Subject: walking robot toy, new line

Hello,

We make toys for a large toy company that sells them under its own label. It wants a walking toy robot for children from six years, with a launcher in its chest that fires five darts. It plans 100,000 a year and renegotiates the price every autumn. We need an ex-works cost below 9 euros to start, with room to go lower.

The robot must walk, slide and turn on smooth floors and thin rugs, and slide at 0.15 m/s or more. Children pose the arms by hand, and the arms stay where they are put. Our existing 38 kHz infrared handset commands it. It also talks and lights up.

For the shelf box, keep it within 330 mm high, 230 mm wide and 130 mm deep, arms down and darts loaded. With cells it may weigh 900 g. It runs at 6 V on household AA cells, draws at most 6 W, and should play for 1.5 hours on a set. The cells may only be reached with a tool, and a reversed cell must do no harm.

Safety follows ISO 8124-1. The head must take 110 N pressed straight down, and a limb at the end of its travel must take 50 N from a hand. A dart should fly 1.5 m but carry no more than 80 mJ. It must not fit the small-parts cylinder, and the launcher must not fire sticks or pencils.

We have moulding presses, tampo and spray lines, ultrasonic welding and hand assembly. Around us are toolmakers and suppliers of die castings, turned and headed parts, stampings, springs, rubber, textiles, motors, circuit boards and packaging.

Please send us a proposal.

Regards,
Purchasing and Development

## Design

**What the robot must withstand**

At the 900 g limit the robot weighs 8.8 N. With 110 N on the head, about 118 N reaches the hips. I let one leg carry all of it, because a child won't press evenly. A hand pushing a foot with 50 N, 103 mm below the hip, puts 5.2 N·m on the hip stop. The cost aim favours few motors, and small pieces that repeat.

**Walking without balancing**

| Layout | At the brief's limits | Verdict |
|---|---|---|
| Powered hips and ankles, true steps | Feet 67 mm apart: the weight moves 33.5 mm sideways, 8.8 N × 33.5 mm = 0.3 N·m at an ankle | Several controlled drives; too dear |
| One body motor with cranks to the legs | Walks, but turning needs a second drive or a clutch, and power must cross the hips | More mechanism for less play |
| A plain motor in each foot, passive legs | Both soles stay down; running the feet in turn, together or in opposition gives walk, slide and turn | Chosen |

A rigid ankle would lift one end of the 74 mm wheelbase by 74 × sin 8° = 10 mm at full swing. A free ankle would let the body fall. So each leg is a parallelogram: the leg shell swings on a rear rod, and a hidden link hangs from a second rod 20 mm ahead. The sole stays level through ±8°, a stride of 2 × 103 × sin 8° = 29 mm. A peg on each leg works a forked steel rocker in the pelvis, so the legs swing in opposite ways.

The 4 mm rods are pressed into an acetal yoke. The leg's middle is 15.5 mm outside the yoke, so 118 N × 15.5 mm on a 6.28 mm³ section gives 290 MPa. That calls for hardened steel; class 8.8 yields at 640 MPa. A link under all 118 N holds too, as it buckles at π² × 2,700 MPa × 105 mm⁴ / (103 mm)² = 260 N. The front rod runs in a curved slot in the leg, whose ends are the stops: 50 × 103 / 20 = 258 N on 4 × 6 mm, or 11 MPa in ABS, which yields near 40 MPa.

**Driving the feet**

A 130-size motor gives 1 mN·m at 9,000 rpm. Three 10/27 stages and a 10/30 stage make 59:1, so the axle turns at 152 rpm. On 24 mm tyres that is 0.19 m/s.

| Axis | Needed | Available |
|---|---|---|
| Foot axle | 0.1 × 8.8 N × 12 mm = 11 mN·m, one foot pushing alone | 1 × 59 × 0.6 = 35 mN·m |
| Turret | about 2 N at the latch × 0.8 for slope and friction × 12.5 mm = 20 mN·m | 1 × 292 × 0.3 = 88 mN·m |
| Shoulder | 70 g arm, centre 60 mm out: 41 mN·m | detent, about 100 mN·m |

Steel shafts run directly in the acetal gear cases, which needs no separate bearings. A sprung face clutch on each axle slips at about 18.6 N × 4.15 mm × 1.4 = 0.11 N·m. That equals 9 N at the tyres, more than they grip under the robot's own weight. The clutch therefore works when a child bears down and pushes; otherwise the tyres skid. It's no sure guard against a stalled motor, so each foot has a 0.5 A resettable fuse.

Two hard idlers carry each toe and slide sideways in a turn.

**Firing only its own darts**

Flywheels or one motor-cocked plunger would also throw a pencil. Instead, each of the drum's five barrels has its own spring and a captive ring pusher. The child cocks it by pushing the dart home. Only a tail that passes the ring, with a shoulder to push it and a knob to latch, can load a barrel.

A stick can't latch, but one pushed in by hand could drive the ring back and spring out again. A plain 5.2 mm muzzle, wide enough for the dart's shank, would let in sticks too thick for the ring's 4 mm bore. So each muzzle is a 3.8 mm hole with two crossed slots, 1.4 mm wide, for the shank's four ribs. A blunt round stick of 2.5 mm or more that gets in reaches at most 2 mm from the axis, even when it leans into a slot, and so slips through the ring. A blunt pencil is too thick to get in, but the point of a sharpened one, held aslant, can lean into a slot and push the ring. The child turns the dart by up to 45° to find the slots.

The spring falls from 7.5 to 2.5 N over 12 mm: 5 N × 12 mm = 60 mJ. Even a solid dart of this outline would weigh 1.35 g and leave at 9.4 m/s without losses. From 217 mm high it falls for 0.21 s and flies 2 m. The real dart is ribbed and lighter.

A worm and gears turn the drum at 31 rpm. A fixed cam lifts each latch finger 1.8 mm at its tip, which frees a 0.6 mm catch. The finger strains about 1.2%, so the latch wheel is acetal. The shaft centres drum and latch wheel; one barrel in a slot sets their angle, and the other four seats stand clear, so moulding scatter can't jam them.

**Arms that stay put**

Shoulders and elbows share one toothed disc and one spring, with a click every 22.5°. A flat heel stops the straight elbow: 50 N at the fist's end × 82 mm / 8.75 mm = 470 N, about 9 MPa on 4 × 13 mm. The 6.2 mm ABS pivot takes the same force on 3 mm, or 25 MPa, and bends as well; its strength has to be worked out.

**Materials and processes**

At 100,000 a year moulds pay for themselves. Shells split so that each half leaves a two-plate mould, with mostly 2 mm walls, draft and stepped seams.

| Pieces | Material | Process and what it asks |
|---|---|---|
| Body, head, arm, leg and foot shells; drum; launcher case | ABS | Injection moulding; screw bosses drawn with the mould |
| Visor, chest windows, temple studs | PC | Injection moulding; gates trimmed on visible windows |
| Gears, gear cases, yoke, links, detents, latch wheel, wheels | Acetal | Injection moulding; yoke bores drilled afterwards |
| Tyres; darts | TPE; PP | Injection moulding |
| Rocker, battery contacts | DC01 steel | Stamping, then plating |
| Axles, drum shaft | C10C steel | Cold heading, knurled at presses |
| Hip rods, pegs | 23MnB4 steel | Headed or cut from wire, hardened |
| Springs | Spring steel | Coiling |
| Two boards | FR4 | Etched and populated |

The cost aim settles the repeats: three like motors, eight like compound gears, six clutch plates and four detents.

**Cells, boards and wires**

Four AA cells sit in the back behind a screwed door. Ribs beside each plus contact admit the narrow pole and hold a reversed cell's flat end off. Motors, cells, speaker, switches, lamps, dowels, clips and screws are bought.

The main board's sockets face the open back. Two wires run down each hollow leg, with slack at hip and ankle. Four go through the neck to the lamps and infrared receiver behind the visor. The arms have none.

**Building and opening it**

1. Build clutches and motor units, close the gearboxes, then the shoes.
2. Press rods into the yoke, add inner leg halves, shoes and guards, and close the legs.
3. Close fist, forearm, upper arm and armour in turn; build the head and launcher.
4. Fit board, rocker and launcher to the front torso, lay in head, legs and arms, and plug in the leads.
5. Close the back with seven screws; load cells and darts.

The same seven screws open it for repair. The back shell's lead lets it lie beside the robot.

**Check against the brief**

Two changes named below, one against sticks and one to a foot plug, are still missing from the model that follows. They hold up the release.

| Target | Verdict |
|---|---|
| 330 × 230 × 130 mm | Met with the feet side by side: 300 × 204 × 115 mm |
| 900 g | Met by estimate: 760 g |
| Walk, slide, turn; 0.15 m/s | Speed met at 6 V by calculation, 0.19 m/s; at 1.2 V a cell it drops to about 0.19 × 4.8 / 6 = 0.15 m/s, so part-used cells may call for a quicker gear stage; gait to be tested |
| Thin rugs | To be tested: skids clear the floor by only 2 mm, and must sit higher if they drag |
| Arms hold | Met by calculation |
| Handset, voice, lights | Provided; range through the visor to be tested |
| 6 V, 6 W | Met by the controller's limit: about 5 W with both feet running, as the controller holds the launcher back meanwhile. At a stall one motor alone would draw 1.2 A × 6 V = 7 W until its fuse opens, so the controller limits the whole robot to 6 W / 6 V = 1 A and cuts off a stalled motor, at the cost of some push |
| 1.5 hours | To be tested: walking runs one 2 W foot motor at a time, so 5 W − 2 W = 3 W, or 0.5 A, takes 0.75 Ah; an alkaline AA cell gives over 1 Ah at that current. Sliding without a pause, at 5 W / 6 V = 0.83 A, would need 1.25 Ah and may empty the cells sooner |
| Tool access, reversed cell | Met: a screw holds the door, and the ribs keep a reversed cell 0.6 mm off its plus contact |
| 110 N on head | Rods and links hold by calculation; whole robot to be tested |
| 50 N on limbs | Hip stops and the straight elbow's heel hold by calculation; elbow pivot still to be calculated, bent elbow and joints to be tested |
| Dart: 80 mJ, 1.5 m | Energy met, 60 mJ; range to be tested |
| Small-parts cylinder | Met: 64 mm long, and too thick to lie along the diagonal |
| No sticks or pencils | Missed for some sticks and for sharpened pencils: none can latch, and by calculation blunt pencils and blunt round sticks of 2.5 mm or more don't push the ring. But a thinner stick, a sharpened point, or the edge of a flat or square stick, may stand in a muzzle's slot, push the ring and spring back out. How to turn such a point or edge into the ring's bore, perhaps with a funnel on the ring, has to be worked out, then tried with sharpened pencils and with round, flat and square sticks |
| Rest of ISO 8124-1 | Not shown: drops, pulls on glued pieces, loudness and the dart's tip to be tested |
| 100,000 a year | Not shown: the chosen processes suit it, but cavities and cycle times must be planned |
| 9 euros | Not costed; shared pieces and plain motors serve it, but the full cost must be added up before release |

Three weak spots stay open. The two foot plugs are alike and can be swapped, so one needs another size. The compound gear's gate must break off inside its well, or the stub may touch a neighbour; first mouldings must show whether the well's 0.6 mm is deep enough. The walk depends on tyre grip, so dusty floors will shorten the steps; trials there must settle whether the tyres need a softer TPE.

design.py (build123d, millimetres) builds the pieces and their assembly, and ends with product, the parts list, where each made piece names the folder of its shop programs. Its other words: bodies: what moves as one, the first standing still; joins: how the copies of a body hold; joints: a tree, each at 0 in the pose drawn; stops: copies that meet at the end of a range; loops: pins that close a linkage; couples: gears, screws, belts and cables; followers: pushed along until they touch; rolls: how it runs on the floor; springs: their two ends; cables: drawn only; order: each copy with the way it comes from, and how far; show: about six seconds of the product at work; along: threaded on before the wire is fixed; limbs: a latch, tab or flap that bends as part of its piece; yearly: how many are made in a year; spec: the ratings, loads, sizes and flows of such a product; drives: what moves each axis; tools: tool points with their payload. Part 1 of 4:

FILE: design.py
"""A walking toy robot with a motor in each foot and a five-shot dart launcher in its chest."""

import math
from collections import namedtuple
from functools import cache

from build123d import *


# ---------------------------------------------------------------- sizes
# An outline lists its corners as (u, v, corner radius); a half outline is mirrored about u = 0.
# A form lists its levels from the parting outward as (height, outline or inset from the first one, blend radius).

FACE, SIDE, PLAN = Plane.XZ, Plane.YZ, Plane.XY  # (x, z) toward the front; (y, z) toward the robot's left; (x, y) upward
FRONT, REAR, OUTER, INNER = 1, -1, 1, -1
CUT = Mode.SUBTRACT

WALL, THIN_WALL, DRAFT, PIN_DRAFT, BORE_DRAFT = 2.0, 1.4, 1.5, 0.7, 0.6
LIP, LIP_HEIGHT, PLAY = 0.92, 1.2, 0.1
FLOOR = 1.8  # under a screw's head
Screw = namedtuple("Screw", "d length head high pilot clear boss well")
BIG = Screw(2.6, 8, 4.9, 2.16, 2.05, 2.8, 5.5, 5.5)
SMALL = Screw(2.2, 6.5, 4.2, 1.83, 1.75, 2.4, 4.6, 4.7)
STUD, STUD_SPREAD, STUD_HEAD_HEIGHT = 2.0, 1.6, 0.8  # heat stakes


def both(half):
    """The whole outline from its half."""
    return half + [(-u, v, r) for u, v, r in reversed(half) if u]


def oblong(u0, u1, v0, v1, radius=0):
    return [(u0, v0, radius), (u1, v0, radius), (u1, v1, radius), (u0, v1, radius)]


def pair(*spots):
    """The spots and their mirror images."""
    return [(hand * u, v) for u, v in spots for hand in (1, -1)]


def polar(centre, radius, angle):
    return (centre[0] + radius * math.cos(math.radians(angle)), centre[1] + radius * math.sin(math.radians(angle)))


# Axes
SHOULDER_X, SHOULDER_Z, SHOULDER_TILT = 66.2, 222, 2
UPPER_ARM, FOREARM = 44, 57
LEG_X, HIP, HIP_SWING = 33.5, (12, 140), 8
ANKLE, LINK_OFFSET = (12, 37), 20  # the body's weight stands between hip and link, and so takes up the play of their pins
LINK_TOP, LINK_FOOT = (HIP[0] - LINK_OFFSET, HIP[1]), (ANKLE[0] - LINK_OFFSET, ANKLE[1])
TURRET = (0, 217)
SWING, BEND = {1: 15, -1: -7.5}, {1: 22.5, -1: 90}

# Torso
CHEST = [(0, both([(45.3, 245.5, 7), (45.3, 184.6, 8)]), 0), (15, 0.4, 14), (25, both([(44.6, 240.5, 6), (44.6, 191, 7)]), 8), (30, both([(44.2, 233.5, 3), (44.2, 199.5, 3)]), 0.8)]
COLLAR_TOP = 249
COLLAR = [(0, both([(26, COLLAR_TOP, 1.5), (30, 243, 1), (30, 238, 1)]), 0), (22, 0.6, 3)]
WAIST = [(0, both([(31.8, 196, 2), (31.8, 157, 2)]), 0), (15, 0.4, 5), (23, both([(26, 195, 2), (26, 159, 2)]), 2)]
HAUNCH = [(0, both([(35.5, 175.5, 3), (39.8, 171, 3), (40.2, 167.5, 1), (42.8, 164, 2), (40.2, 160.5, 1), (39.4, 156.8, 3), (30, 155.2, 6)]), 0), (14, 0.4, 0.8)]
PELVIS = [(0, both([(17.5, 168, 2), (17.5, 121.8, 2.5)]), 0), (9, 0.25, 12), (19, both([(17, 167.5, 2), (17, 126, 2.5)]), 9), (24, both([(16.6, 167, 2), (16.6, 134, 2.5)]), 0.8)]
BREAST = [(0, both([(23.5, 248.4, 4), (27.4, 229, 20), (27.4, 203, 16), (19, 187, 4)]), 0), (28, 0.8, 4),
          (36, both([(20.5, 243, 4), (25, 228, 20), (25, 205, 16), (16, 191.5, 4)]), 1.5)]
BELLY_TOP = (34.5, 195, 0.27)  # height, at z, slope
BELLY = [(0, both([(26, 204, 3), (24.5, 182, 20), (16.4, 160, 3)]), 0), (21, 0.6, 2), (BELLY_TOP, both([(24.4, 200, 3), (20.5, 182, 20), (13.5, 163.5, 3)]), 1.2)]
BACK = 45.8
BACKPACK = [(0, both([(20, 248.3, 4), (31.3, 236, 6), (31.3, 157.6, 3), (12, 157.6, 2), (8, 150, 3)]), 0), (BACK, 0.5, 1)]
SOCKET_R, SOCKET_END = 20, -17.5
TORSO_SCREWS = pair((37, 236.5), (37, 193.5), (35, 166)) + [(0, 128.5)]
RODS = [((19.6, 188.5), (12.1, 167.6), 1.5), ((13.1, 189.5), (6.3, 169.2), 1.5), ((21.2, 196.6), (19.4, 188.5), 2.0)]
COLLAR_PIPES = [((16.6, 241.9), (14.2, 237.8)), ((20.4, 241), (17.4, 235.2))]
BADGE = both([(6, 187.6, 1.2), (6, 183.4, 1.2), (2.4, 173.4, 1.2)])
BADGE_PANELS = [both([(4, 186.2, 0.6), (4, 183.8, 0.6)]), both([(3.6, 182.6, 0.6), (1.3, 175.4, 0.6)])]
CHEVRON = both([(0, 164.5, 1), (10, 160, 1), (10, 158.3, 0.5), (0, 162.5, 1)])
APRON, BUCKLE = both([(15.2, 149.5, 1.2), (12.2, 134.4, 1.5)]), both([(9.6, 159.4, 1.2), (8, 147.4, 1.2)])
NAVEL, VENTS = (0, 156.5), pair((6.3, 139.5), (4.9, 137), (7.7, 137))
BADGE_RIBS, MICROPHONE = (-2.1, -0.7, 0.7, 2.1), (0, 171)
LINE, LINE_DEPTH = 0.7, 0.35  # panel lines
CHEST_LINES = [oblong(28.6, 43.6, 195.2, 195.2 + LINE), oblong(36, 36 + LINE, 187.5, 195.2), oblong(28.6, 43.6, 237, 237 + LINE)]
FLANK_LINES = [oblong(25.6, 30.4, z, z + 1) for z in (177, 179.3, 181.6)]
PELVIS_VENT = [(4.5, 128, 0.4), (12.5, 128, 0.4), (12.5, 129.6, 0.4), (10, 131, 0.4), (4.5, 131, 0.4)]
WINDOW, WINDOW_SEAT, WINDOW_THICK, WINDOW_STUDS = (35.4, 216.6), 30, 1.6, 9.5
WINDOW_RIBS = range(-6, 7, 2)
WINDOW_OUTLINE = [(-6.4, 13.6, 1.5), (6.4, 13.6, 3), (6.4, -13.6, 3), (-6.4, -13.6, 1.5)]
RING_R, RING_BORE, RING_SEAT, RING_HEIGHT, RING_STUD_R = 22.6, 16.1, 36, 3.6, 19.4
RING_STUDS = (90, 210, 330)
POD = [(11.8, 155, 1.5), (16.4, 165.5, 12), (28, 174, 5), (35, 174.6, 2.5), (38.4, 168, 4), (38, 157.5, 4), (28, 152.6, 14), (17.9, 151.2, 5)]
POD_CROWN = [(15.5, 155.6, 1), (19, 163.6, 8), (27.5, 169.6, 4), (31, 169.8, 2), (33.4, 165.6, 3), (33, 159.6, 3), (27, 156, 10), (19.5, 154, 3)]
POD_STEPS = [[(30.2, 170.8, 0.4), (33.8, 167.2, 0.4), (35.8, 169.4, 0.4), (33.6, 172.8, 0.4)], oblong(34.2, 36.4, 159, 164.6, 0.4), [(17.4, 153, 0.4), (23.6, 153.6, 0.4), (17.4, 155.4, 0.4)]]
POD_SEAT, POD_TOP, POD_EYE, POD_SCREW = 14, 24.5, (26.3, 162.9), (24, 163)
NECK = [(0, both([(12, 257, 1), (12, 244.9, 0.5)]), 0), (6, 0.15, 3), (11, both([(8, 256.6, 1), (8, 245.1, 0.5)]), 0)]
NECK_FLANGE = (15, 244.9, 246.65, 13.5)  # half width, underside, top, depth

# Battery bay, speaker, switch and main board, all
CELL_D, CELL_LENGTH, CELL_PITCH = 14.3, 50.3, 14.5  # IEC R6 (AA)
CELL_X = [k * CELL_PITCH for k in (-1.5, -0.5, 0.5, 1.5)]
BAY_X, BAY_Z, BAY_FLOOR = 29.05, (160, 217), 29
CELL_DEPTH = BAY_FLOOR + CELL_D / 2 + 0.05
DOOR_THICK, DOOR_SCREW, DOOR_TAB_X, DOOR_TAB = 1.8, (0, 155.5), 14.5, 2  # the last: half a tab's width
SCOOP = (20, 10, 10.5)  # a notch for a finger in each side of the bay: length at its mouth and at its floor, depth
CAPTIVE, CAPTIVE_WAIST = BIG._replace(length=13, clear=2.3), (1.8, 7.4)  # the door's screw is driven through the door once, and then hangs by its waist: diameter, length
STRIP, CONTACT_WIDTH, CONTACT_BAR, CONTACT_LEG, CONTACT_FOLD, CONTACT_PIP = 0.4, 5.8, (11.5, 14.6), (3, 5.2), 0.8, (2.4, 0.6)
PLUS_END = STRIP + CONTACT_PIP[1]  # from the bay's end wall to a cell's plus pole
PLUS_RIBS = (6.2, 1.4, 0.6, 9.5)  # only the plus pole of an IEC R6 cell passes between them: gap, width, lead over the contact, height
CELL_SPRING = dict(wire=0.5, outer=4.8, active_coils=5, free_length=8.6, fitted_length=round(BAY_Z[1] - BAY_Z[0] - PLUS_END - CELL_LENGTH - STRIP, 1))  # 3.5 to 5.6 N on cells of 49.2 to 50.5
SPEAKER, SPEAKER_D, SPEAKER_DEPTH, GRILLE = (0, 232), 23, 5, ((4.2, 6), (8.4, 12))
SWITCH, SWITCH_SEAT, SWITCH_HOLES, SWITCH_TRAVEL = (-20.5, 231), 37.3, 15, 3
SWITCH_SCREWS = [(SWITCH[0], SWITCH[1] + way * SWITCH_HOLES / 2) for way in (1, -1)]
BOARD, BOARD_SIZE, BOARD_THICK, BOARD_DEPTH = (0, 179), (54, 40), 1.6, 9  # in the front shell, with its sockets toward the open back
BOARD_HOLES = pair((22, 16), (7, -16.5))
BOARD_SCREWS = [(BOARD[0] - u, BOARD[1] + v) for u, v in BOARD_HOLES]
Socket = namedtuple("Socket", "u v pins pitch")  # JST PH, and XH for the back: no plug fits another's socket, but for the two feet
SOCKETS = {"launcher": Socket(-18, -8, 5, 2), "head": Socket(-5.4, -8, 4, 2), "lamps": Socket(5.2, -8, 3, 2), "back": Socket(17.4, -8, 4, 2.5),
           "left foot": Socket(-17.5, -15.5, 2, 2), "right foot": Socket(17.5, -15.5, 2, 2)}

# Head
SKULL, SKULL_R, SKULL_BASE = (0, 271.5), 24, 265.6
JAW = [(0, both([(17, 270, 1), (17, 257.5, 4), (10.5, 251, 3)]), 0), (13, both([(16.6, 268, 1), (16.6, 258, 4), (10.2, 251.4, 3)]), 6),
       (21.5, both([(12, 267.8, 1), (12, 258.3, 3), (7.5, 251.9, 3)]), 5), (25.5, both([(4.5, 267.6, 1), (4.5, 258.6, 2), (3, 253, 2)]), 0.6)]
NAPE = [(0, both([(17, 274, 1), (17, 257.5, 4), (10.5, 251, 3)]), 0), (12, 0.4, 5), (19, both([(11.5, 273, 1), (11.5, 258.5, 3), (7.5, 253.5, 3)]), 2)]
CREST_R, CREST = 27.2, {FRONT: both([(0, 299.5, 1), (10.8, 298, 1), (11.8, 289, 3), (9.4, 281, 3), (0, 272.7, 0.6)]),
                        REAR: both([(0, 299.5, 1), (10.8, 298, 1), (11.8, 289, 3), (9.4, 281, 3), (0, 278, 3)])}
COMB_R, COMB = 28.5, both([(4.9, 302, 1), (5.2, 289, 3), (3.6, 280.5, 2), (0, 277, 0.6)])
BROW_R, BROW = 25.3, [(7, 279.6, 0.5), (15.6, 279.4, 2), (20.4, 275.6, 0.6), (20.4, 280, 2), (10, 287, 0.5)]
BROW_DIMPLES = pair((13.6, 283.2), (16.4, 281.2), (14.2, 280.9))
CREST_LINES, COMB_MARK = [oblong(7.6, 7.6 + LINE, 283, 294)], both([(0, 298.4, 0.3), (3.4, 296.4, 0.3), (0, 293.6, 0.3)])
MASK_LINE = oblong(-3.6, 3.6, 263.6, 263.6 + LINE)
JAW_GUARDS = [((3.2, -24.6, 254.2), (9.6, -21.6, 257.8), 1.5), ((10.4, -21.6, 260.4), (13.2, -18, 263.6), 1.4)]
FIN = [(15, 284, 0.4), (16.4, 290, 0.7), (18.4, 289.4, 1), (22.2, 282.5, 4), (23.8, 277, 1), (21, 275, 0.4)]
EYES = both([(0, 272.4, 0.6), (8.6, 279.2, 3), (15, 279, 3), (16.2, 268.3, 1)])
VISOR_R, EYE_BOARD, EYE_BOARD_SIZE, EYE_BOARD_DEPTH, EYE_SOCKET = 23.4, (0, 270.5), (28, 21), 9, (0, 6.8)
EYE_SCREWS, VISOR_FLANGE = pair((8, 263.5)), 1.2
EAR, EAR_R, EAR_DEPTH = (21.2, 270.6), 4.6, 14
CHEEK = [(17.2, 265.2, 1.5), (24, 265.2, 2.5), (24, 256, 6), (23, 249.3, 1), (12.4, 249.3, 0.6), (12.4, 251.6, 0.8), (17.2, 256.6, 3)]
CHEEK_SEAT, CHEEK_TOP, CHEEK_PEG = 2.5, 13, (20.6, 258.5)
HEAD_SCREWS = [(0, 286.5), (0, 257.5)]

# Arms, about the shoulder; x runs outward along its axis
ARMOUR_FLANK = -17.1
ARMOUR = [(0, [(ARMOUR_FLANK, 20.6, 3), (3, 22.6, 50), (24, 19.8, 3), (35.6, 2.4, 4), (31.6, -12, 16), (22, -21, 12), (6, -22.8, 30), (ARMOUR_FLANK, -20, 3)], 0), (11, 0.3, 6),
          (29, [(-16.3, 19.2, 3), (3, 21.2, 50), (20.4, 18.2, 3), (26.5, 2.2, 4), (23, -10, 14), (17.5, -18.6, 10), (5, -21, 30), (-16.3, -18.6, 3)], 0)]
ARMOUR_CROWN = [(-19, 24.5), (2, 27), (21, 24.5), (37, 17)]  # x, depth at the crease
CREASE_Z, CREASE_SLOPES = 1.6, {FRONT: (0.4, 0.24), REAR: (0.3, 0.06)}
PANEL_LINES = [oblong(-14.5, 14, -4.4, -3.7), [(14, -3.7, 0), (14, -4.4, 0), (16.6, -7.4, 0), (23.5, -7.4, 0), (23.5, -6.7, 0), (17, -6.7, 0)],
               oblong(15.5, 19.5, -3.2, -1.8), oblong(21, 25, -3.2, -1.8)]
ARMOUR_SCREWS = [(19, 8.5), (19, -10)]
CAP_SEAT = 15.1
CAP = [(CAP_SEAT, [(-14.6, -7, 5), (24.2, -9, 3), (24.2, 15, 3), (-14.6, 13, 5)], 0), (23.4, 0.2, 5), (28.4, [(-4, -1.5, 4), (23.4, -5, 3), (23.4, 14.6, 3), (-4, 12.6, 4)], 8),
       (33, [(5.5, 5, 3), (22.6, 3.5, 3), (22.6, 14.2, 3), (5.5, 12.3, 3)], 4), (35.6, [(11, 8.5, 1.5), (19.6, 8, 2), (19.6, 13.4, 2), (11, 12, 1.5)], 2)]
CAP_DIMPLES = [(12, 1.2, 30.2), (8.8, -2.4, 27.6), (13.6, -3.4, 27.4)]
CAP_SLOTS = [(oblong(20.2, 22.2, -5.6, -3, 0.4), 25.2), (oblong(20.2, 22.2, -0.4, 2, 0.4), 29.2)]  # outline, floor
CAP_SEAM = oblong(18.4, 18.4 + LINE, -7.6, 6)
CAP_BLISTER = [(22, [(-8, -6.9, 2), (6.5, -7.7, 2), (6.5, 0, 2), (-8, 0, 2)], 0), (24.4, 0.1, 2), (26.6, [(-4.6, -4.6, 1.5), (3.6, -5.2, 1.5), (3.6, -0.6, 1.5), (-4.6, -0.6, 1.5)], 1.2)]
CAP_BRIM = (-8, 12, 2.2, 1.5)  # from x, to x, width, thickness
ELBOW, ELBOW_R, FORK = (0, -UPPER_ARM), 11, 7.1
UPPER = [(0, both([(ELBOW_R, CAP_SEAT - PLAY, 2), (ELBOW_R, -UPPER_ARM - 10.8, 10.7)]), 0), (12, 0.2, 1.5)]
UPPER_SCREW, FORK_RIBS = (0, -20), (-5.2, 0, 5.2)
FOREARM_SEAM = 3
FOREARM_OUTLINE = [(-13, -11.05, 2), (-17.8, -20, 6), (-17.8, -42, 20), (-16.6, -FOREARM, 1.5), (16.6, -FOREARM, 1.5), (18.4, -38, 20), (18, -19, 6), (12, -11.05, 3)]
FOREARM_FORM = {OUTER: [(0, FOREARM_OUTLINE, 0), (12.6, 0.35, 3), (16.8, 3.6, 2)], INNER: [(0, FOREARM_OUTLINE, 0), ((11, -35, 0.14), 0.35, 2), ((16.6, -35, 0.13), 4.6, 5)]}
BRACER = [(0, [(-12.5, -15.5, 3), (-13, -50, 3), (-9, -55, 2), (9, -55, 2), (13, -49, 3), (13, -20, 3), (5, -14.5, 3)], 0), (19.4, 0.45, 2), ((22.2, -35, -0.04), 2.4, 1.5)]
BRACER_RING, BRACER_BARS, HORN_SEAT = (-1, -26), (-40, -48), 9.3
HORN = [(-17.4, -21, 1.5), (-19.4, -12, 4), (-16.4, -3.5, 2.5), (-10.9, -3.5, 1.5), (-10.9, -21, 1)]
HORN_CROWN = [(-15.2, -20, 1), (-16.8, -13, 3), (-14.8, -7.5, 1.5), (-11.4, -7.5, 1), (-11.4, -20, 0.8)]
HORN_RELIEF = [(-10.6, -11.03, 0), (-13.06, -11.03, 2), (-17.9, -20, 6), (-17.9, -24, 0), (-24, -24, 0), (-24, 0, 0), (-10.6, 0, 0)]
TONGUE_OUTLINE = [(-10.5, -17, 1), (-10.5, 4.35, 10), (-4.35, 10.5, 10), (4.5, 10.5, 1), (6.5, 10.95, 1), (11, 10.95, 0.5), (10.5, -17, 1)]  # its flat heel stops the straight arm
TONGUE_HALF, SPIGOT = 6.8, 1.5  # the last: how far the elbow's pivot enters the outer half
FOREARM_RIBS, CUFF_LINE, FOREARM_STUD = (-23.5, -29, -34.5), -40, (-14.6, -28)
FOREARM_SCREWS = [(0, -22), (0, -45)]
FIST_OUTLINE = both([(13.6, -0.2, 2), (16, -11, 12), (14.4, -22, 4)])
FIST = {OUTER: [(0, FIST_OUTLINE, 0), (10.4, 0.25, 5), (14.6, both([(10.6, -1, 2), (12.4, -10, 10), (10.6, -17.4, 3)]), 3)],
        INNER: [(0, FIST_OUTLINE, 0), (7.6, 0.2, 4), (12.2, both([(11.4, -0.6, 2), (13, -9, 10), (11, -16.4, 3)]), 2)]}
WRIST, FINGERS, FINGER_R, FIST_SCREW = (8, 11, 2.1), (-10.8, -3.6, 3.6, 10.8), 3.9, (3, -8.5)

# Detents, the same at shoulders and elbows
DETENT_TEETH, DETENT_RING, DETENT_TOOTH, DETENT_THICK, DETENT_LUG = 16, (4.8, 7.5), 0.8, 2.6, (9, 3)
DETENT_SPRING = dict(wire=0.9, outer=8.4, active_coils=2.5, free_length=9.8, fitted_length=8.2)  # when free, it leaves the disc's lugs in their keyway
PIVOT_D, JOURNAL_D, HUB_HEX, HUB_FACE, HUB_END = 6.2, 14, 12, -21.4, -7.2

# Legs, about the leg's middle plane
THIGH_OUTLINE = [(-2, 152.8, 8), (-19, 145, 8), (-20, 125, 30), (-17.3, 88, 1), (16.6, 88, 1), (21, 128, 30), (22, 148.5, 7), (14, 153.5, 7)]
THIGH_INSIDE = 15.3
THIGH = {OUTER: [(0, THIGH_OUTLINE, 0), (11.4, 0.3, 4), (15.4, 3.2, 3)], INNER: [(0, THIGH_OUTLINE, 0), (THIGH_INSIDE, 0.4, 1.5)]}
SHIN = [(0, [(-16.6, 94.5, 4), (-22, 84, 10), (-23, 56, 10), (-21, 44, 4.5), (19, 44, 4.5), (26, 66, 20), (24, 86, 10), (15, 97.5, 4.5)], 0), (15.6, 0.4, 4), (20.4, 4.2, 3)]
CALF = [(0, [(-14, 81, 3), (-16.5, 62, 6), (-12, 49.5, 3), (9, 49.2, 3), (19.5, 60, 6), (19, 80, 6), (8, 88, 4)], 0), (18.6, 0.45, 3), ((22.8, 62, -0.06), 3.4, 2.5)]
CUFF = [(0, [(-21.5, 54.5, 2), (-29.6, 46.5, 4), (-30.6, 39, 0.8), (24.6, 40, 0.8), (22.4, 53, 2)], 0), (19.5, 0.3, 1.6)]
CUFF_MOUTH, CUFF_ROOM = [(-28.3, 42, 0.5), (-28.9, 20, 0.5), (22.6, 20, 0.5), (21.8, 43, 0.5)], 17.4
HIP_BARREL, KNEE_BARREL, ANKLE_DISC, HIP_DISC = ((-17, 134), 7.2, 19.6), ((-13, 96.5), 6.2, 20.8), (ANKLE, 8.8, 23.3), ((5, 139), 11, 17.4)  # centre, radius, height
SHIN_PANEL = [(9.9, 79, 0), (24, 79, 0), (24, 59.6, 0), (9.9, 68.4, 0)]  # x, z: sunk beside the guard
CALF_NOTCH, CALF_NOTCH_FLOOR = [(-19, 63.4, 0.4), (-11, 60.4, 0.4), (-9, 52.6, 0.4), (-19, 52.6, 0.4)], 19.5
BARREL_SLOTS, BARREL_FLAT = (131.9, 135), 0.5
LEG_SCREWS, CALF_VENTS = [(9, 116), (9, 80), (9, 59)], range(62, 75, 4)
GUARD_SEAT = 16
GUARD_OUTLINE = both([(0, 123.5, 8), (7.5, 123.2, 2.5), (9.5, 112, 8), (12.4, 103, 2), (12.5, 79.5, 1), (10.1, 78, 1), (9.3, 56.2, 2.5), (0, 55.9, 8)])
GUARD = [[(GUARD_SEAT, both([(7.4, 123.1, 2.5), (9.4, 112, 8), (12.3, 103, 2), (12.3, 95, 1)]), 0), (21, 0.15, 1),
          (28, both([(8.2, 112.8, 1), (8.8, 109.5, 2), (10.2, 105, 1.5), (10.3, 102.5, 0.6)]), 0.6)],
         [(GUARD_SEAT, both([(12, 99.5, 1), (12.35, 79.8, 1.5)]), 0), (22, 0.15, 1), (27.4, both([(11.4, 94.6, 1), (11.6, 87, 1.5)]), 0.8)],
         [(GUARD_SEAT, both([(10.2, 88, 2), (9.2, 56.3, 2.5)]), 0), (25, 0.2, 1), (30.5, both([(9.7, 87, 2), (9.1, 66, 1)]), 0.6)]]
GUARD_TABS = [(121.5, 126.5), (52.5, 57.8)]
INSERT_PADS = [both([(5.1, 84.4, 1.5), (5, 68, 1.5)]), both([(2.8, 63.6, 1), (3.8, 58.9, 1)])]
INSERT_PLATE, INSERT_STUD, INSERT_STUD_D = both([(6.6, 85.2, 1), (6, 58.3, 1)]), (0, 65.8), 2.8
ROD_D, ROD_SEAT, ROD_LENGTH, CLIP_X, CLIP = 4, 3.95, 92, LEG_X, (3.2, 7, 0.6)  # DIN 6799 size 3.2, where the rod bends least: groove, outside, thickness
ROD_COLLAR = (5.6, 1.2)  # a rod is pressed in until this seats in the yoke
PIN_D, PIN_PLAY = 3, 0.1  # at the ankles
PEG, PEG_D, PEG_SEAT, PEG_ENDS = (-14.5, HIP[1]), 3, 2.97, (2, 25)  # a knurled steel pin, from the leg's middle inward
PEG_BOSS_END, STOP_FACE, STOP_COLLAR = 1.5, 9.3, oblong(PEG[0] + 2, LINK_TOP[0] + 4.2, HIP[1] - 7.2, HIP[1] + 7.2, 2)
LEG_WIRE, WIRE_WINDOW, WIRE_GRIP, WIRE_D = (2, HIP[1]), oblong(-4, 4, -3, 3, 1), (1, 100), 0.9  # the window passes a JST PH plug
LINK_DEPTH, LINK_WIDTH, LINK_FLANGE, LINK_WEB = 6, 8, 1.4, 1.6
YOKE_HALF, YOKE_BLOCK, PELVIS_INSIDE = 18, (8, 11), 15.1
ROCKER, ROCKER_ARM, ROCKER_THICK, ROCKER_PIVOT, ROCKER_SWING = (0, HIP[1]), 12, 2, 8.6, 18.5
ROCKER_FRONT, ROCKER_BACK = ROCKER_THICK / 2 - PEG[0], -ROCKER_THICK / 2 - PEG[0]
ROCKER_JAW = [(7.4, 3.2, 0.6), (8.6, 3.2, 0.8), (ROCKER_ARM, 1.55, 1), (14, 2.5, 0.5), (13.5, 5.4, 1.5), (5, 7.6, 8)]

# Feet, about the leg's middle plane
SOLE_OUTLINE, SOLE_Z = both([(22, -58.5, 6), (27.3, -38, 30), (27.3, 36, 20), (22.5, 52, 8)]), (4.5, 11.9)
SKID_X, SKID_Y, SKID = 5.5, (-56.8, 50.3), (7.6, 2)  # the last: width, height above the floor
INSTEP_RIBS = [(-27.1, 30.6), (-25.4, 34), (-23.7, 37.4)]
SHOE = [[(SOLE_Z[1], both([(21.1, -57.5, 5), (26.3, -38, 30), (26.3, 36, 20), (21.7, 51, 7)]), 0), (14.6, 0.1, 1), (18.2, 3, 0.6)],
        [(SOLE_Z[1], both([(22, -48.5, 4), (26, -36, 20), (26, 36, 20), (21.5, 50.6, 7)]), 0), (20.5, 0.2, 2),
         (28, both([(21.4, -31, 3), (25.3, -21, 14), (25.3, 36, 14), (20.4, 47, 6)]), 1.8)],
        [(SOLE_Z[1], both([(18.8, -55.7, 2), (18.8, -18, 2)]), 0), (18.6, 0.2, 1), (28.6, both([(18, -42.5, 1.5), (18, -18.6, 2)]), 0.8)],
        [(SOLE_Z[1], both([(17.1, -28, 2.5), (17.1, 43, 4)]), 0), (30.7, 0.25, 1.2)],
        [(SOLE_Z[1], both([(16.95, -29.1, 2.5), (16.95, -6, 2)]), 0), (29.2, 0.22, 2), (38, both([(16.55, -24, 2.5), (16.55, -6.4, 2)]), 3),
         (44, both([(16.2, -19.5, 2.5), (16.2, -6.7, 2)]), 1)]]
BUMPER = [(SOLE_Z[1] + 1, both([(17.6, -57.3, 3), (17.6, -54, 1)]), 0), (17, 0.1, 1.2), (18.8, both([(16, -56, 2), (16, -54.4, 0.6)]), 0.4)]
FOOT_SCREWS = pair((18.8, -34.2), (11, 44.4))
AXLE, WHEEL_R, WHEEL_X, WHEEL_WIDTH, RIM_R = (28, 12), 12, 16.4, 5.2, 9.5
IDLER, IDLER_R, IDLER_X, IDLER_PIN = (-46, 7.5), 7.5, 6.5, 30
IDLER_SEATS = [(IDLER_X - 2.5, IDLER_X - 0.3), (IDLER_X + WHEEL_WIDTH + 0.3, IDLER_PIN / 2 + 1.3)]
SHAFT_D, RUNNING_BORE, PRESS_BORE, AXLE_LENGTH = 2, 2.12, 1.92, 43
BEARING_D, CLUTCH_D = 2.5, 3  # a clutch's shaft steps up twice, so that no bore passes a knurl and each press ends on a shoulder
RUNNING, TIGHT = RUNNING_BORE - SHAFT_D, SHAFT_D - PRESS_BORE
MOTOR_BORE, DRUM_BORE = 1.95, 1.97  # on a motor's shaft; in ABS; both on knurls

# Gearing. Levels run along the shafts: x in a foot, and from the back to the front in the launcher
MODULE, SHIFT, BACKLASH = 0.5, 0.25, 0.05
PINION_TEETH, WHEEL_TEETH, AXLE_TEETH, DRUM_TEETH = 10, 27, 30, 40
PINION_WIDTH, GEAR_WIDTH, GEAR_LEVELS = 4, 2, (6.5, 4.2, 1.9)
GEAR_GATE, GATE_WELL, PINION_RELIEF = (4, 0), (2, 0.6), 5.2  # a gate's stub stays in a well of the wheel (diameter, depth); the pinion's runs in a hole of the lid
STAGE = MODULE * (PINION_TEETH + WHEEL_TEETH) / 2
THIRD_GEAR = polar(AXLE, MODULE * (PINION_TEETH + AXLE_TEETH) / 2, 155)
SECOND_GEAR = polar(THIRD_GEAR, STAGE, 180)
FIRST_GEAR = polar(SECOND_GEAR, STAGE, 180)
FOOT_GEARS, FOOT_MOTOR = (FIRST_GEAR, SECOND_GEAR, THIRD_GEAR), polar(FIRST_GEAR, STAGE, 184.5)
MOTOR_D, MOTOR_FLATS, MOTOR_LENGTH, MOTOR_SHAFT, MOTOR_NOSE, MOTOR_TAIL = 20.1, 15.1, 25, (9.4, 38), 6.15, 10  # 130 size; the shaft: ahead of the face, in all
MOTOR_FACE = 4.4
CASE_ROOM, CUP_FLOOR, SPINDLE_END = 12.8, 6.2, 14.6
CASE_FRONT, CASE_REAR, CASE_HOOD = -27.5, 38.8, 24.5
CASE_OUTLINE = [(CASE_FRONT, 6.55, 2), (CASE_FRONT, 16.5, 3), (-21, CASE_HOOD, 2), (-14.6, CASE_HOOD, 1), (-14.1, 43.2, 5), (18.2, 43.2, 5), (19, 28.6, 1), (CASE_REAR, 28.6, 4),
                (CASE_REAR, 7, 3), (33, 2.2, 4), (23, 2.2, 4), (17, 6.55, 2)]
CASE_SCREWS, SPINDLE, SHORT_SPINDLE = [(-24.2, 9.9), (35.4, 22.2)], 16, 10
LID_LUGS = [(-1, 5, 40.3, 41.7), (7, 13, 8.05, 9.45), (35.9, 37.3, 10, 15), (-12.8, -11.4, 28, 32)]
CLUTCH_TEETH, CLUTCH_RING, CLUTCH_TOOTH, CLUTCH_FACE, CLUTCH_HUB = 10, (3.3, 5), 0.8, 4.3, 3.5
THRUST = CLUTCH_FACE + CLUTCH_HUB + 0.2  # the bearings' inner faces
CLUTCH_WEB, SPINDLE_POST = 1.6, 3.9  # a slipping clutch gear slides past the spindle's post
CLUTCH_SPRING = dict(wire=0.7, outer=6.4, active_coils=3, free_length=10.5, fitted_length=6.2)

# Launcher. Pushing a dart home cocks its own spring; as the drum turns, a cam lifts each dart's latch in turn
DRUM_R, DRUM_FRONT, BORES, BORE_CIRCLE, BORE_PHASE = 15.6, 39.5, 5, 9.7, 99
BORE_ANGLES = [BORE_PHASE + k * 360 / BORES for k in range(BORES)]
MUZZLE, DRUM_RIM, DRUM_FLANGE, BARREL = DRUM_FRONT + 0.5, 32.2, (16.8, 1.4), (8.8, 6.4)  # the flange, behind the chest's wall, keeps the drum on
DART_TIP, DART_NOSE, DART_RIB = 8, 6.4, 1.2
DART_END, DART_LENGTH, DART_SHANK, DART_TAIL, DART_NECK = -1.1, 64, 5, 3.6, 2  # too long for the small-parts cylinder of ISO 8124-1
DART_SPRING = dict(wire=0.5, outer=6, active_coils=9, free_length=26, fitted_length=8)  # 7.5 to 2.5 N over the stroke, 60 mJ
SPRING_SEAT, PUSHER_LENGTH, STROKE, OVERTRAVEL = 13.5, 3, 12, 0.6
PUSHER_BACK = SPRING_SEAT + DART_SPRING["fitted_length"]
PUSHER_FLAT = 2.8  # from the axis; it keeps the gate's stub off the barrel
DART_SHOULDER = PUSHER_BACK + PUSHER_LENGTH
LATCH_PLATE, LATCH_HUB, LATCH_SKIRT = (12.2, 14.3), 1.2, (14.8, 16.6, 2.6)  # the last: radii, rear edge
BARREL_SEAT, CLOCKING_SLOT = BARREL[0] + 0.6, (BARREL[0] + 0.2, 4, 0.3)  # in the latch wheel; the last: width, corner radius, lead-in
CATCH, CATCH_DEPTH, LATCH_END, LATCH_WIDTH, LATCH_LIFT = 0.9, 0.6, -3.7, 3.8, 1.8
LATCH_R, LATCH_THICK = BORE_CIRCLE + DART_TAIL / 2 + PLAY, 1
TRIP_ARC, TRIP_HEIGHT = (41, 66, 76, 88), 1.6  # degrees to the cam's toe, the ends of its crest and its heel
LAUNCH_BACK, DECK = 7.5, 3.4  # the gearbox's parting, behind the torso's; its face behind the latches
DECK_OUTLINE = [(-30, 201.6, 0), (10, 201.6, 3), (16, 209, 3), (16, 240, 0), (-30, 240, 0)]
LAUNCH_LEVEL = GEAR_LEVELS[1] + PINION_WIDTH + GEAR_WIDTH / 2  # the level that lies on the gearbox's parting
DRUM_PINION = polar(TURRET, MODULE * (PINION_TEETH + DRUM_TEETH) / 2, 225)
WORM_WHEEL = polar(DRUM_PINION, STAGE, 270)
WORM_R, WORM_TURNS, DRUM_SHAFT = 2.75, 7, (-26.3, 26)
WORM = polar(WORM_WHEEL, MODULE * (WHEEL_TEETH / 2 - SHIFT) + WORM_R, 270)
LAUNCH_MOTOR_X, LAUNCH_ROOM = 1, {FRONT: 7.65, REAR: 9}
LAUNCH_OUTLINE = [(-12, 230.5, 9), (13.5, 230.5, 9), (13.5, 211, 3), (28.2, 207, 5), (28.2, 177.2, 3), (-22.6, 177.2, 3), (-22.6, 197.5, 10)]
LAUNCH_SCREWS, LAUNCH_MOUNTS, MOUNT_DEPTH, MOUNT_PILOT = [(20.2, 204.6), (-18.2, 190.5)], pair((19, 235)) + [(-22.8, 215)], 22, 1
MOUNT_SOCKET = (BIG.boss + PLAY, BIG.boss + 0.5, 2.6)  # on the torso's bosses: where it locates, where it stands clear, the slot's corner radius
INDEX_SCALLOP, INDEX_SIZE, INDEX_R = (6, 0.7), (8.6, 4.8, 3), 17.7  # radius and depth; the switch; its distance from the shaft


# ---------------------------------------------------------------- features that many pieces share


def ring(plane, outline, height=0, side=1):
    """The outline as a wire with rounded corners, at a height or on a slope (height, at v, rise)."""
    level, at, rise = height if isinstance(height, tuple) else (height, 0, 0)
    points = [plane.from_local_coords((u, v, side * (level + rise * (v - at)))) for u, v, _ in outline]
    corners = []
    for before, point, after, (*_, radius) in zip(points[-1:] + points, points, points[1:] + points[:1], outline):
        back, ahead = (before - point).normalized(), (after - point).normalized()
        half = math.radians(back.get_angle(ahead)) / 2
        run = min(radius / math.tan(half), 0.48 * (before - point).length, 0.48 * (after - point).length)
        sag = run * (1 - math.sin(half)) / math.cos(half)
        corners.append((point + back * run, point + (back + ahead).normalized() * sag, point + ahead * run) if radius else (point,))
    edges = []
    for corner, following in zip(corners, corners[1:] + corners[:1]):
        edges += [Edge.make_three_point_arc(*corner)] if len(corner) == 3 else []
        edges.append(Edge.make_line(corner[-1], following[0]))
    return Wire(edges)


def inset(outline, amount):
    """The outline moved inward; outward if the amount is negative."""
    points = [Vector(u, v) for u, v, _ in outline]
    sense = math.copysign(1, sum(a.cross(b).Z for a, b in zip(points, points[1:] + points[:1])))
    moved = []
    for before, point, after, (*_, radius) in zip(points[-1:] + points, points, points[1:] + points[:1], outline):
        come, go = (point - before).normalized(), (after - point).normalized()
        normal = Vector(0, 0, sense).cross(come + go) / (1 + come.dot(go))
        bend = math.copysign(1, sense * come.cross(go).Z)
        moved.append((point.X + amount * normal.X, point.Y + amount * normal.Y, radius and max(radius - bend * amount, 0.3)))
    return moved


def shifted(outline, to, hand=1):
    return [(hand * (u + to[0]), v + to[1], r) for u, v, r in outline]


def between(first, second, share):
    """A level part of the way from one level to another."""
    mix = lambda a, b: tuple(p + (q - p) * share for p, q in zip(a, b))
    return mix(first[0], second[0]), [mix(a, b) for a, b in zip(first[1], second[1])]


def form(plane, levels, side=1, wall=0):
    """A drafted body lofted through its levels and blended at each; with a wall, the room inside it."""
    stations = []
    for k, (height, outline, _) in enumerate(levels):
        outline = outline if isinstance(outline, list) else inset(levels[0][1], outline)
        level, at, rise = height if isinstance(height, tuple) else (height, 0, 0)
        drop = wall * (0 if k == 0 else 1 if k == len(levels) - 1 else 0.4)
        stations.append(((level - drop - at * rise, 0, rise), inset(outline, wall) if wall else outline))
    steps = [[Vector(q[0] - p[0], q[1] - p[1], b[0][0] + b[0][2] * q[1] - a[0][0] - a[0][2] * p[1]) for p, q in zip(a[1], b[1])] for a, b in zip(stations, stations[1:])]
    lengths = [sum(v.length for v in step) / len(step) for step in steps]
    lofts, last = [], ring(plane, stations[0][1], stations[0][0], side)
    faces = [Face(last)]
    for k, station in enumerate(stations[1:], 1):
        radius, top = levels[k][2] - wall, k == len(levels) - 1
        path = [station]
        if radius > (0.9 if wall else 0):
            turn = max(90 - v.get_angle(Vector(0, 0, math.copysign(1, v.Z))) if top else v.get_angle(w) for v, w in zip(steps[k - 1], steps[k - 1 + (not top)]))
            run = radius * math.tan(math.radians(turn) / 2)
            start = between(station, stations[k - 1], min(run / lengths[k - 1], 0.46))
            end = (station[0], inset(station[1], run)) if top else between(station, stations[k + 1], min(run / lengths[k], 0.46))
            path = [start, between(between(start, end, 0.5), station, 0.5), end]
        wires = [ring(plane, outline, height, side) for height, outline in path]
        lofts += [Shell.make_loft([last, wires[0]], ruled=True)] + ([Shell.make_loft(wires)] if len(wires) > 1 else [])
        last = wires[-1]
    faces += [Face(f.outer_wire()) if f.is_planar else f for shell in lofts for f in shell.faces()] + [Face(last)]
    return Solid(Shell(faces))


def pad(plane, outline, start, end, side=1, draft=DRAFT, blend=0):
    """The outline drawn from one height to another, narrowing as it goes."""
    if not draft and not blend:
        return Solid.extrude(Face(ring(plane, outline, start, side)), plane.z_dir * side * (end - start))
    return form(plane, [(start, outline, 0), (end, abs(end - start) * math.tan(math.radians(draft)), blend)], side)


def turned(plane, spot, profile, side=1):
    """A profile of (radius, height) or (radius, height, corner radius) revolved about the plane's normal at a spot."""
    section = Plane(plane.from_local_coords((*spot, 0)), x_dir=plane.x_dir, z_dir=plane.x_dir.cross(plane.z_dir * side))
    return Solid.revolve(Face(ring(section, [(*p, 0)[:3] for p in profile])), 360, Axis(section.origin, plane.z_dir))


def post(plane, spot, d, root, tip, side=1, draft=PIN_DRAFT, blend=0):
    """A round post or core pin of diameter d at its tip, drafted toward its root."""
    flare = abs(tip - root) * math.tan(math.radians(draft))
    return turned(plane, spot, [(0, root), (d / 2 + flare, root), (d / 2, tip, blend), (0, tip)], side)


def bore(plane, spot, d, start, end, side=1):
    return post(plane, spot, d, start, end, side, 0)


def lead_in_bore(plane, spot, d, start, end, lead=0.3):
    return turned(plane, spot, [(0, start), (d / 2 + lead, start), (d / 2, start + lead), (d / 2, end - lead), (d / 2 + lead, end), (0, end)])


def tube(plane, spot, outside, inside, root, tip, side=1):
    """A drafted boss whose hole has its size at the root, and a lead-in at the tip."""
    flare, lead = abs(tip - root) * math.tan(math.radians(BORE_DRAFT)), math.copysign(0.3, root - tip)
    return turned(plane, spot, [(inside / 2, root), (outside / 2 + 1.3 * flare, root), (outside / 2, tip), (inside / 2 + flare + 0.3, tip), (inside / 2 + flare, tip + lead)], side)


def socket(plane, spot, d, mouth, floor, side=1):
    """A blind hole that has its size at the floor."""
    return post(plane, spot, d, mouth, floor, side, BORE_DRAFT)


def boss(plane, spot, screw, root, tip, side=1):
    """A boss for a thread-forming screw, with a tapered pilot hole."""
    length, way, r = abs(tip - root), math.copysign(1, root - tip), screw.pilot / 2
    deep, slope = min(length, 8 * screw.pilot), math.tan(math.radians(BORE_DRAFT))
    hole = [(r + 0.3, tip), (r + 0.04, tip + 0.3 * way), (r + 0.04 - deep * slope, tip + deep * way)] + ([(0, tip + deep * way), (0, root)] if deep < length else [])
    return turned(plane, spot, hole + [(screw.boss / 2 + length * slope, root), (screw.boss / 2, tip)], side)


def capsule(start, end, radius):
    start, end = Vector(start), Vector(end)
    length = (end - start).length
    axis = Plane(start, z_dir=end - start)
    tip = radius * math.sqrt(0.5)
    with BuildPart() as rod:
        with BuildSketch(Plane(start, x_dir=axis.x_dir, z_dir=-axis.y_dir)):
            with BuildLine():
                ThreePointArc((0, -radius), (tip, -tip), (radius, 0))
                Line((radius, 0), (radius, length))
                ThreePointArc((radius, length), (tip, length + tip), (0, length + radius))
                Line((0, length + radius), (0, -radius))
            make_face()
        revolve(axis=Axis(start, axis.z_dir))
    return rod.part.solid()


def bosses(plane, spots, screw, side, reach=50, seat=0):
    return [boss(plane, spot, screw, reach, seat, side) for spot in spots]


def wells(plane, spots, screw, side, reach=50, seat=0):
    """The bores in which screw heads sink."""
    return [post(plane, spot, screw.well, reach, seat + FLOOR, side) for spot in spots]


def well_walls(plane, spots, screw, side, reach=50, seat=0):
    return [post(plane, spot, screw.well + 2.6, reach, seat, side) for spot in spots]


def screw_holes(plane, spots, screw, side, seat=0):
    return [bore(plane, spot, screw.clear, seat - 0.5, seat + FLOOR + 0.5, side) for spot in spots]


def rim(room, plane):
    """The inner edge of a half shell's parting face."""
    return max((f for f in room.faces().filter_by(GeomType.PLANE) if abs(plane.to_local_coords(f.center()).Z) < 1e-4), key=lambda f: f.area).outer_wire()


def lip(room, plane, side):
    """The lip that stands past the parting."""
    edge = rim(room, plane)
    return Solid.extrude(Face(edge.offset_2d(LIP), [edge]), plane.z_dir * -side * LIP_HEIGHT)


def rebate(room, plane, side):
    """The step that takes the other half's lip."""
    return Solid.extrude(Face(rim(room, plane).offset_2d(LIP + PLAY)), plane.z_dir * side * (LIP_HEIGHT + PLAY))


def lip_way(room, plane, side):
    """The same step, through the ribs and bosses that meet the wall."""
    edge = rim(room, plane)
    return Solid.extrude(Face(edge.offset_2d(LIP + PLAY), [edge.offset_2d(-PLAY)]), plane.z_dir * side * (LIP_HEIGHT + PLAY))


def notch(plane, outline, depth, side):
    """An opening in the rim of a half shell, through its lip too."""
    return [pad(plane, outline, 0, depth, side, 1), pad(plane, outline, 0, -2, side, 0)]


def stake(plane, spot, root, seat, staked, d=STUD):
    """A stud through a wall, with its head as melted over, or as moulded with the same volume."""
    way, head = math.copysign(1, seat - root), STUD_SPREAD * d
    if not staked:
        return bore(plane, spot, d, root, seat + way * STUD_HEAD_HEIGHT * STUD_SPREAD**2)
    top = seat + way * STUD_HEAD_HEIGHT
    return turned(plane, spot, [(0, root), (d / 2, root), (d / 2, seat), (head / 2, seat), (head / 2, top), (0, top)])


def face_teeth(plane, count, radii, height, phase=0):
    """A ring of tapered teeth that stand on the plane, for a detent or a slip clutch."""
    sections = []
    for radius in radii:
        pitch = 2 * radius * math.tan(math.pi / count)
        sections.append(ring(SIDE, both([(0.08 * pitch, height, 0), (0.39 * pitch, 0, 0)]), radius))
    tooth = Solid.make_loft(sections, ruled=True)
    return [plane.location * Rot(0, 0, phase + k * 360 / count) * tooth for k in range(count)]


def skin_deep(cutters, body_within):
    """What lies of the cutters outside a body that is a little smaller than the piece: lines and panels of even depth."""
    return [solid for cutter in cutters for solid in (cutter - body_within).solids()]


def mirrored(shape):
    with BuildPart() as part:
        add(shape.mirror(Plane.YZ))
    return part.part


def on_both_sides(*shapes):
    return [*shapes, *(shape.mirror(Plane.YZ) for shape in shapes)]


# ---------------------------------------------------------------- torso

SHOULDER = Pos(SHOULDER_X, 0, SHOULDER_Z) * Rot(0, -SHOULDER_TILT, 0)


def torso_form(side, wall=0):
    with BuildPart() as body:
        add([form(FACE, levels, side, wall) for levels in [CHEST, COLLAR, WAIST, HAUNCH, PELVIS] + ([BREAST, BELLY] if side == FRONT else [BACKPACK])])
        collar = bore(SIDE, (0, 0), 2 * (SOCKET_R - wall), -30, 0) & pad(FACE, oblong(-28, SOCKET_END - wall, -25, 25), 0, 25, side, 1)
        add(on_both_sides(SHOULDER * collar))
    return body.part


def on_belly(spot, lift=0):
    height, at, rise = BELLY_TOP
    return Vector(spot[0], -(height + rise * (spot[1] - at) + lift), spot[1])


def belly_plate(outline, start, end, bevel):
    height, at, rise = BELLY_TOP
    return form(FACE, [((height + start, at, rise), outline, 0), ((height + end, at, rise), bevel, 0)])


def pod_seats(grow, floor):
    return on_both_sides(form(FACE, [(40, inset(POD, -grow - 0.45), 0), (floor, 0.45, 0)]))

@cache
def torso_front_skin():
    with BuildPart() as skin:
        add(torso_form(FRONT))
        add(on_both_sides(pad(FACE, shifted(inset(WINDOW_OUTLINE, -1.5), WINDOW), WINDOW_SEAT - 1, WINDOW_SEAT + 1.3)))
        add(on_both_sides(pad(FACE, shifted(inset(WINDOW_OUTLINE, -PLAY), WINDOW), WINDOW_SEAT, WINDOW_SEAT + 2, draft=0)), mode=CUT)
        for start, end, radius in RODS:  # mock hydraulic rams
            add(on_both_sides(capsule(on_belly(start, -0.25), on_belly(end, -0.25), radius)))
        for start, end, radius in RODS[:2]:  # their cylinders
            add(on_both_sides(capsule(on_belly(start, -0.2) * 0.5 + on_belly(end, -0.2) * 0.5, on_belly(start, -0.2) * 0.1 + on_belly(end, -0.2) * 0.9, radius + 0.4)))
        for spot in [RODS[0][1], RODS[1][1], RODS[1][0]]:  # their eyes
            add(on_both_sides(post(FACE, spot, 5.6, -on_belly(spot, -1.5).Y, -on_belly(spot, 1.9).Y, draft=3, blend=0.6)))
        add(belly_plate(BADGE, -0.3, 1.3, 0.7))
        add([belly_plate(outline, 1.4, 0.5, 0.35) for outline in BADGE_PANELS], mode=CUT)
        add(on_both_sides(*(capsule((top[0], -35.1, top[1]), (end[0], -35.7, end[1]), 1.7) for top, end in COLLAR_PIPES)))
        add([pad(FACE, CHEVRON, 23, 27, draft=4), form(FACE, [(23.6, APRON, 0), (25, 0.8, 0)]), form(FACE, [(23.8, BUCKLE, 0), (25.7, 0.8, 0)])])
        add(turned(FACE, NAVEL, [(0, 24), (4, 24), (3.6, 26.4), (2.8, 26.4), (2.4, 27.6, 1), (0, 27.6)]))
        add([pad(FACE, oblong(-16, 16, 144.4, 145.2), 24.4, 26, draft=0), *(post(FACE, spot, 1, 25.1, 24.1, draft=20) for spot in VENTS)], mode=CUT)
        add(pod_seats(0.2, POD_SEAT), mode=CUT)
        add([belly_plate(oblong(x - 0.3, x + 0.3, 183.6, 186.4), 0.3, 1, 0.02) for x in BADGE_RIBS])
        add([post(FACE, MICROPHONE, 1.2, 30, -on_belly(MICROPHONE, -0.8).Y, draft=2), pad(FACE, shifted(oblong(-0.5, 0.5, -2.9, 2.9), NAVEL), 28, 26.8, draft=2)], mode=CUT)
        for outlines, levels, deep in ((CHEST_LINES, CHEST, LINE_DEPTH), (FLANK_LINES, WAIST, LINE_DEPTH), ([PELVIS_VENT], PELVIS, 0.7)):
            add(on_both_sides(*skin_deep([pad(FACE, outline, 12, 32, draft=0) for outline in outlines], form(FACE, levels, FRONT, deep))), mode=CUT)
    return skin.part


def scoop(inner, outer, gap=0):
    (mouth, floor, depth), middle = SCOOP, sum(BAY_Z) / 2
    half = [(BACK, mouth / 2 - gap, 0), (BACK - depth + gap, floor / 2 - gap / 2, 2)]
    return pad(SIDE, [(y, middle + z, r) for y, z, r in half] + [(y, middle - z, r) for y, z, r in reversed(half)], inner, outer, draft=0)


def plus_ribs():
    """A pair at each plus contact, on which a reversed cell's flat end stands clear of it."""
    gap, width, lead, height = PLUS_RIBS
    ribs = []
    for k, x in enumerate(CELL_X):
        low, high = (BAY_Z[0] - 1, BAY_Z[0] + PLUS_END + lead) if k % 2 else (BAY_Z[1] - PLUS_END - lead, BAY_Z[1] + 1)
        ribs += [pad(FACE, oblong(u, u + width, low, high), BAY_FLOOR - 0.5, BAY_FLOOR + height, REAR, 0.55) for u in (x + gap / 2, x - gap / 2 - width)]
    return ribs


@cache
def torso_rear_skin():
    with BuildPart() as skin:
        add(torso_form(REAR))
        add(form(FACE, [(BACK + 1, oblong(-BAY_X - 0.18, BAY_X + 0.18, BAY_Z[0] - 0.18, BAY_Z[1] + 0.18, 0.7), 0), (BAY_FLOOR, 0.18, 0)], REAR), mode=CUT)
        add(pad(FACE, shifted(oblong(-4.2, 4.2, -3.7, 7, 3), DOOR_SCREW), BACK - DOOR_THICK, BACK + 1, REAR, 0), mode=CUT)
        add(on_both_sides(scoop(BAY_X - 2, BAY_X + 4)), mode=CUT)
        add(plus_ribs())
        add([pad(FACE, oblong(x - 0.6, x + 0.6, BAY_Z[0] + 4, BAY_Z[1] - 4), BAY_FLOOR - 0.5, BAY_FLOOR + 2.8, REAR) for x in (-CELL_PITCH, 0, CELL_PITCH)])
        add([socket(FACE, DOOR_SCREW, BIG.pilot - 0.1, BACK, BACK - CAPTIVE.length - 1, REAR), socket(FACE, DOOR_SCREW, BIG.clear, BACK, BACK - CAPTIVE_WAIST[1], REAR)], mode=CUT)
        add([pad(FACE, shifted(oblong(-3, 6, z - 0.8, z + 0.8, 0.7), WINDOW, hand), 29.3, 31, REAR, 0) for z in range(-10, 11, 5) for hand in (1, -1)], mode=CUT)
        add(wells(FACE, TORSO_SCREWS, BIG, REAR), mode=CUT)
    return skin.part


def detent_seat(start, end):
    """The keyed opening, along x, in which a detent disc slides."""
    reach, width = DETENT_LUG
    return [bore(SIDE, (0, 0), 2 * DETENT_RING[1] + 0.5, start, end), pad(SIDE, oblong(-width / 2 - PLAY, width / 2 + PLAY, -reach - 0.15, reach + 0.15), start, end, draft=0)]


def shoulder_ribs(side):
    return on_both_sides(SHOULDER * form(FACE, [(30, oblong(-24.5, -21.6, -20, 20), 0), (0, 0.35, 0)], side))


def boss_ties(side):
    """Webs from the screws' bosses to the wall."""
    start, half = (1.6, 2.2) if side == FRONT else (3, 3.4)
    below = pad(FACE, oblong(-half - 0.4, half + 0.4, 120, TORSO_SCREWS[-1][1] - start + 0.4), 30, 0, side, PIN_DRAFT)
    return [below, *on_both_sides(*(pad(FACE, oblong(x + start - 0.4, 46, z - half - 0.4, z + half + 0.4), 30, 0, side, PIN_DRAFT) for x, z in TORSO_SCREWS if x > 0))]


def torso_openings(side):
    """For the shoulder hubs and detents, the neck, the hip yoke, and the legs' pegs and wires."""
    shoulder = [bore(SIDE, (0, 0), JOURNAL_D + 0.3, -20.5, -16), *detent_seat(-25, -21)]
    depth = 2 * PLAY + PEG_D / 2 + 0.4 - PEG[0] if side == FRONT else HIP[0] + YOKE_BLOCK[0] / 2 + PLAY / 2
    half = YOKE_BLOCK[1] / 2 + 0.16
    slot = oblong(13, 19, HIP[1] - half, HIP[1] + half)
    hips = [pad(FACE, slot, 0, depth, side, 0.52), pad(FACE, slot, 0, -2, side, 0)]
    return (on_both_sides(*(SHOULDER * shape for shape in shoulder), *hips)
            + [pad(PLAN, both([(8.2, 11.15, 0), (12.1, 6.2, 0), (12.15, 0, 0), (12.1, -6.2, 0), (8.2, -11.15, 0)]), 245.5, 250, draft=0)])


def make_torso_front():
    room = torso_form(FRONT, WALL)
    with BuildPart() as part:
        add(torso_front_skin())
        with BuildPart(mode=CUT):
            add(room)
            add(pod_seats(WALL, POD_SEAT - WALL), mode=CUT)
            add(shoulder_ribs(FRONT) + boss_ties(FRONT), mode=CUT)
            add(bosses(FACE, TORSO_SCREWS, BIG, FRONT) + bosses(FACE, LAUNCH_MOUNTS, BIG, FRONT, seat=MOUNT_DEPTH - LAUNCH_BACK), mode=CUT)
            add(bosses(FACE, BOARD_SCREWS, SMALL, FRONT, seat=BOARD_DEPTH), mode=CUT)
            pivot = post(FACE, ROCKER, ROCKER_PIVOT + 3, 30, ROCKER_FRONT + PLAY) + post(FACE, ROCKER, ROCKER_PIVOT, ROCKER_FRONT + 1, ROCKER_BACK - PLAY, draft=0, blend=0.3)
            add(pivot - socket(FACE, ROCKER, 4.8, ROCKER_BACK - 1, 21.8), mode=CUT)  # also holds the yoke back
            add([tube(FACE, spot, 5.6, 3.06, WINDOW_SEAT, WINDOW_SEAT - 4.4) for spot in pair(WINDOW)], mode=CUT)  # lamp sockets
        add(lip(room, FACE, FRONT))
        add(torso_openings(FRONT), mode=CUT)
        add(bore(FACE, TURRET, 2 * RING_BORE, RING_SEAT - 4, RING_SEAT + 2), mode=CUT)
        add([bore(FACE, polar(TURRET, RING_STUD_R, angle), STUD + 0.15, RING_SEAT - 3, RING_SEAT + 1) for angle in RING_STUDS], mode=CUT)
        for x, z in pair(WINDOW):
            add([bore(FACE, (x, z + way * WINDOW_STUDS), STUD + 0.15 if way else 3.1, WINDOW_SEAT - 3, WINDOW_SEAT + 1) for way in (-1, 0, 1)], mode=CUT)
        add(screw_holes(FACE, pair(POD_SCREW), BIG, FRONT, POD_SEAT - WALL), mode=CUT)
    return part.part


def contact_legs():
    """(x, z) of the slots in the bay's floor: one for the leg at each end of each cell."""
    return [(x, z) for x in CELL_X for z in (BAY_Z[0] + 0.5, BAY_Z[1] - 0.5)]


def make_torso_rear():
    room = torso_form(REAR, WALL)
    with BuildPart() as part:
        add(torso_rear_skin())
        with BuildPart(mode=CUT):
            add([room, rebate(room, FACE, REAR)])
            add(form(FACE, [(BACK, oblong(-33, 33, BAY_Z[0] - 2, BAY_Z[1] + 2), 0), (BAY_FLOOR - FLOOR, 0.2, 0)], REAR), mode=CUT)
            add(pad(FACE, shifted(oblong(-2.8, 2.8, -6, 4.5), DOOR_SCREW), BACK, BACK - CAPTIVE.length - 2.5, REAR, PIN_DRAFT), mode=CUT)
            add(pad(FACE, shifted(oblong(-5.6, 5.6, -6, 5, 1), DOOR_SCREW), BACK, BACK - 3.6, REAR), mode=CUT)
            add(shoulder_ribs(REAR) + boss_ties(REAR) + well_walls(FACE, TORSO_SCREWS, BIG, REAR), mode=CUT)
            add(bosses(FACE, SWITCH_SCREWS, SMALL, REAR, BACK, SWITCH_SEAT), mode=CUT)
            speaker_seat = tube(FACE, SPEAKER, SPEAKER_D + 2.6, SPEAKER_D + 0.04, BACK, BACK - 4.6, REAR)
            add((speaker_seat & pad(FACE, shifted(oblong(-15, 15, -8, 8), SPEAKER), BACK, BACK - 5, REAR)).solids(), mode=CUT)
        add([lip_way(room, FACE, REAR), *torso_openings(REAR), *screw_holes(FACE, TORSO_SCREWS, BIG, REAR)], mode=CUT)
        grille = [SPEAKER] + [polar(SPEAKER, radius, k * 360 / count) for radius, count in GRILLE for k in range(count)]
        add([bore(FACE, spot, 2, BACK - 3, BACK + 1, REAR) for spot in grille], mode=CUT)
        add(pad(FACE, shifted(oblong(-1.7, 1.7, -3.1, 3.1), SWITCH), BACK - 3, BACK + 1, REAR, 0), mode=CUT)
        add([form(FACE, [(BAY_FLOOR - 3, oblong(x - DOOR_TAB - 0.5, x + DOOR_TAB + 0.5, BAY_Z[1] - 0.3, BAY_Z[1] + 3), 0), (BACK - WALL + 0.05, 0.25, 0)], REAR) for x in (-DOOR_TAB_X, DOOR_TAB_X)], mode=CUT)
        half = CONTACT_LEG[0] / 2 + PLAY
        add([pad(FACE, oblong(x - half, x + half, z - 0.6, z + 0.6), BAY_FLOOR - 3, BAY_FLOOR, REAR, 0) for x, z in contact_legs()], mode=CUT)
    return part.part
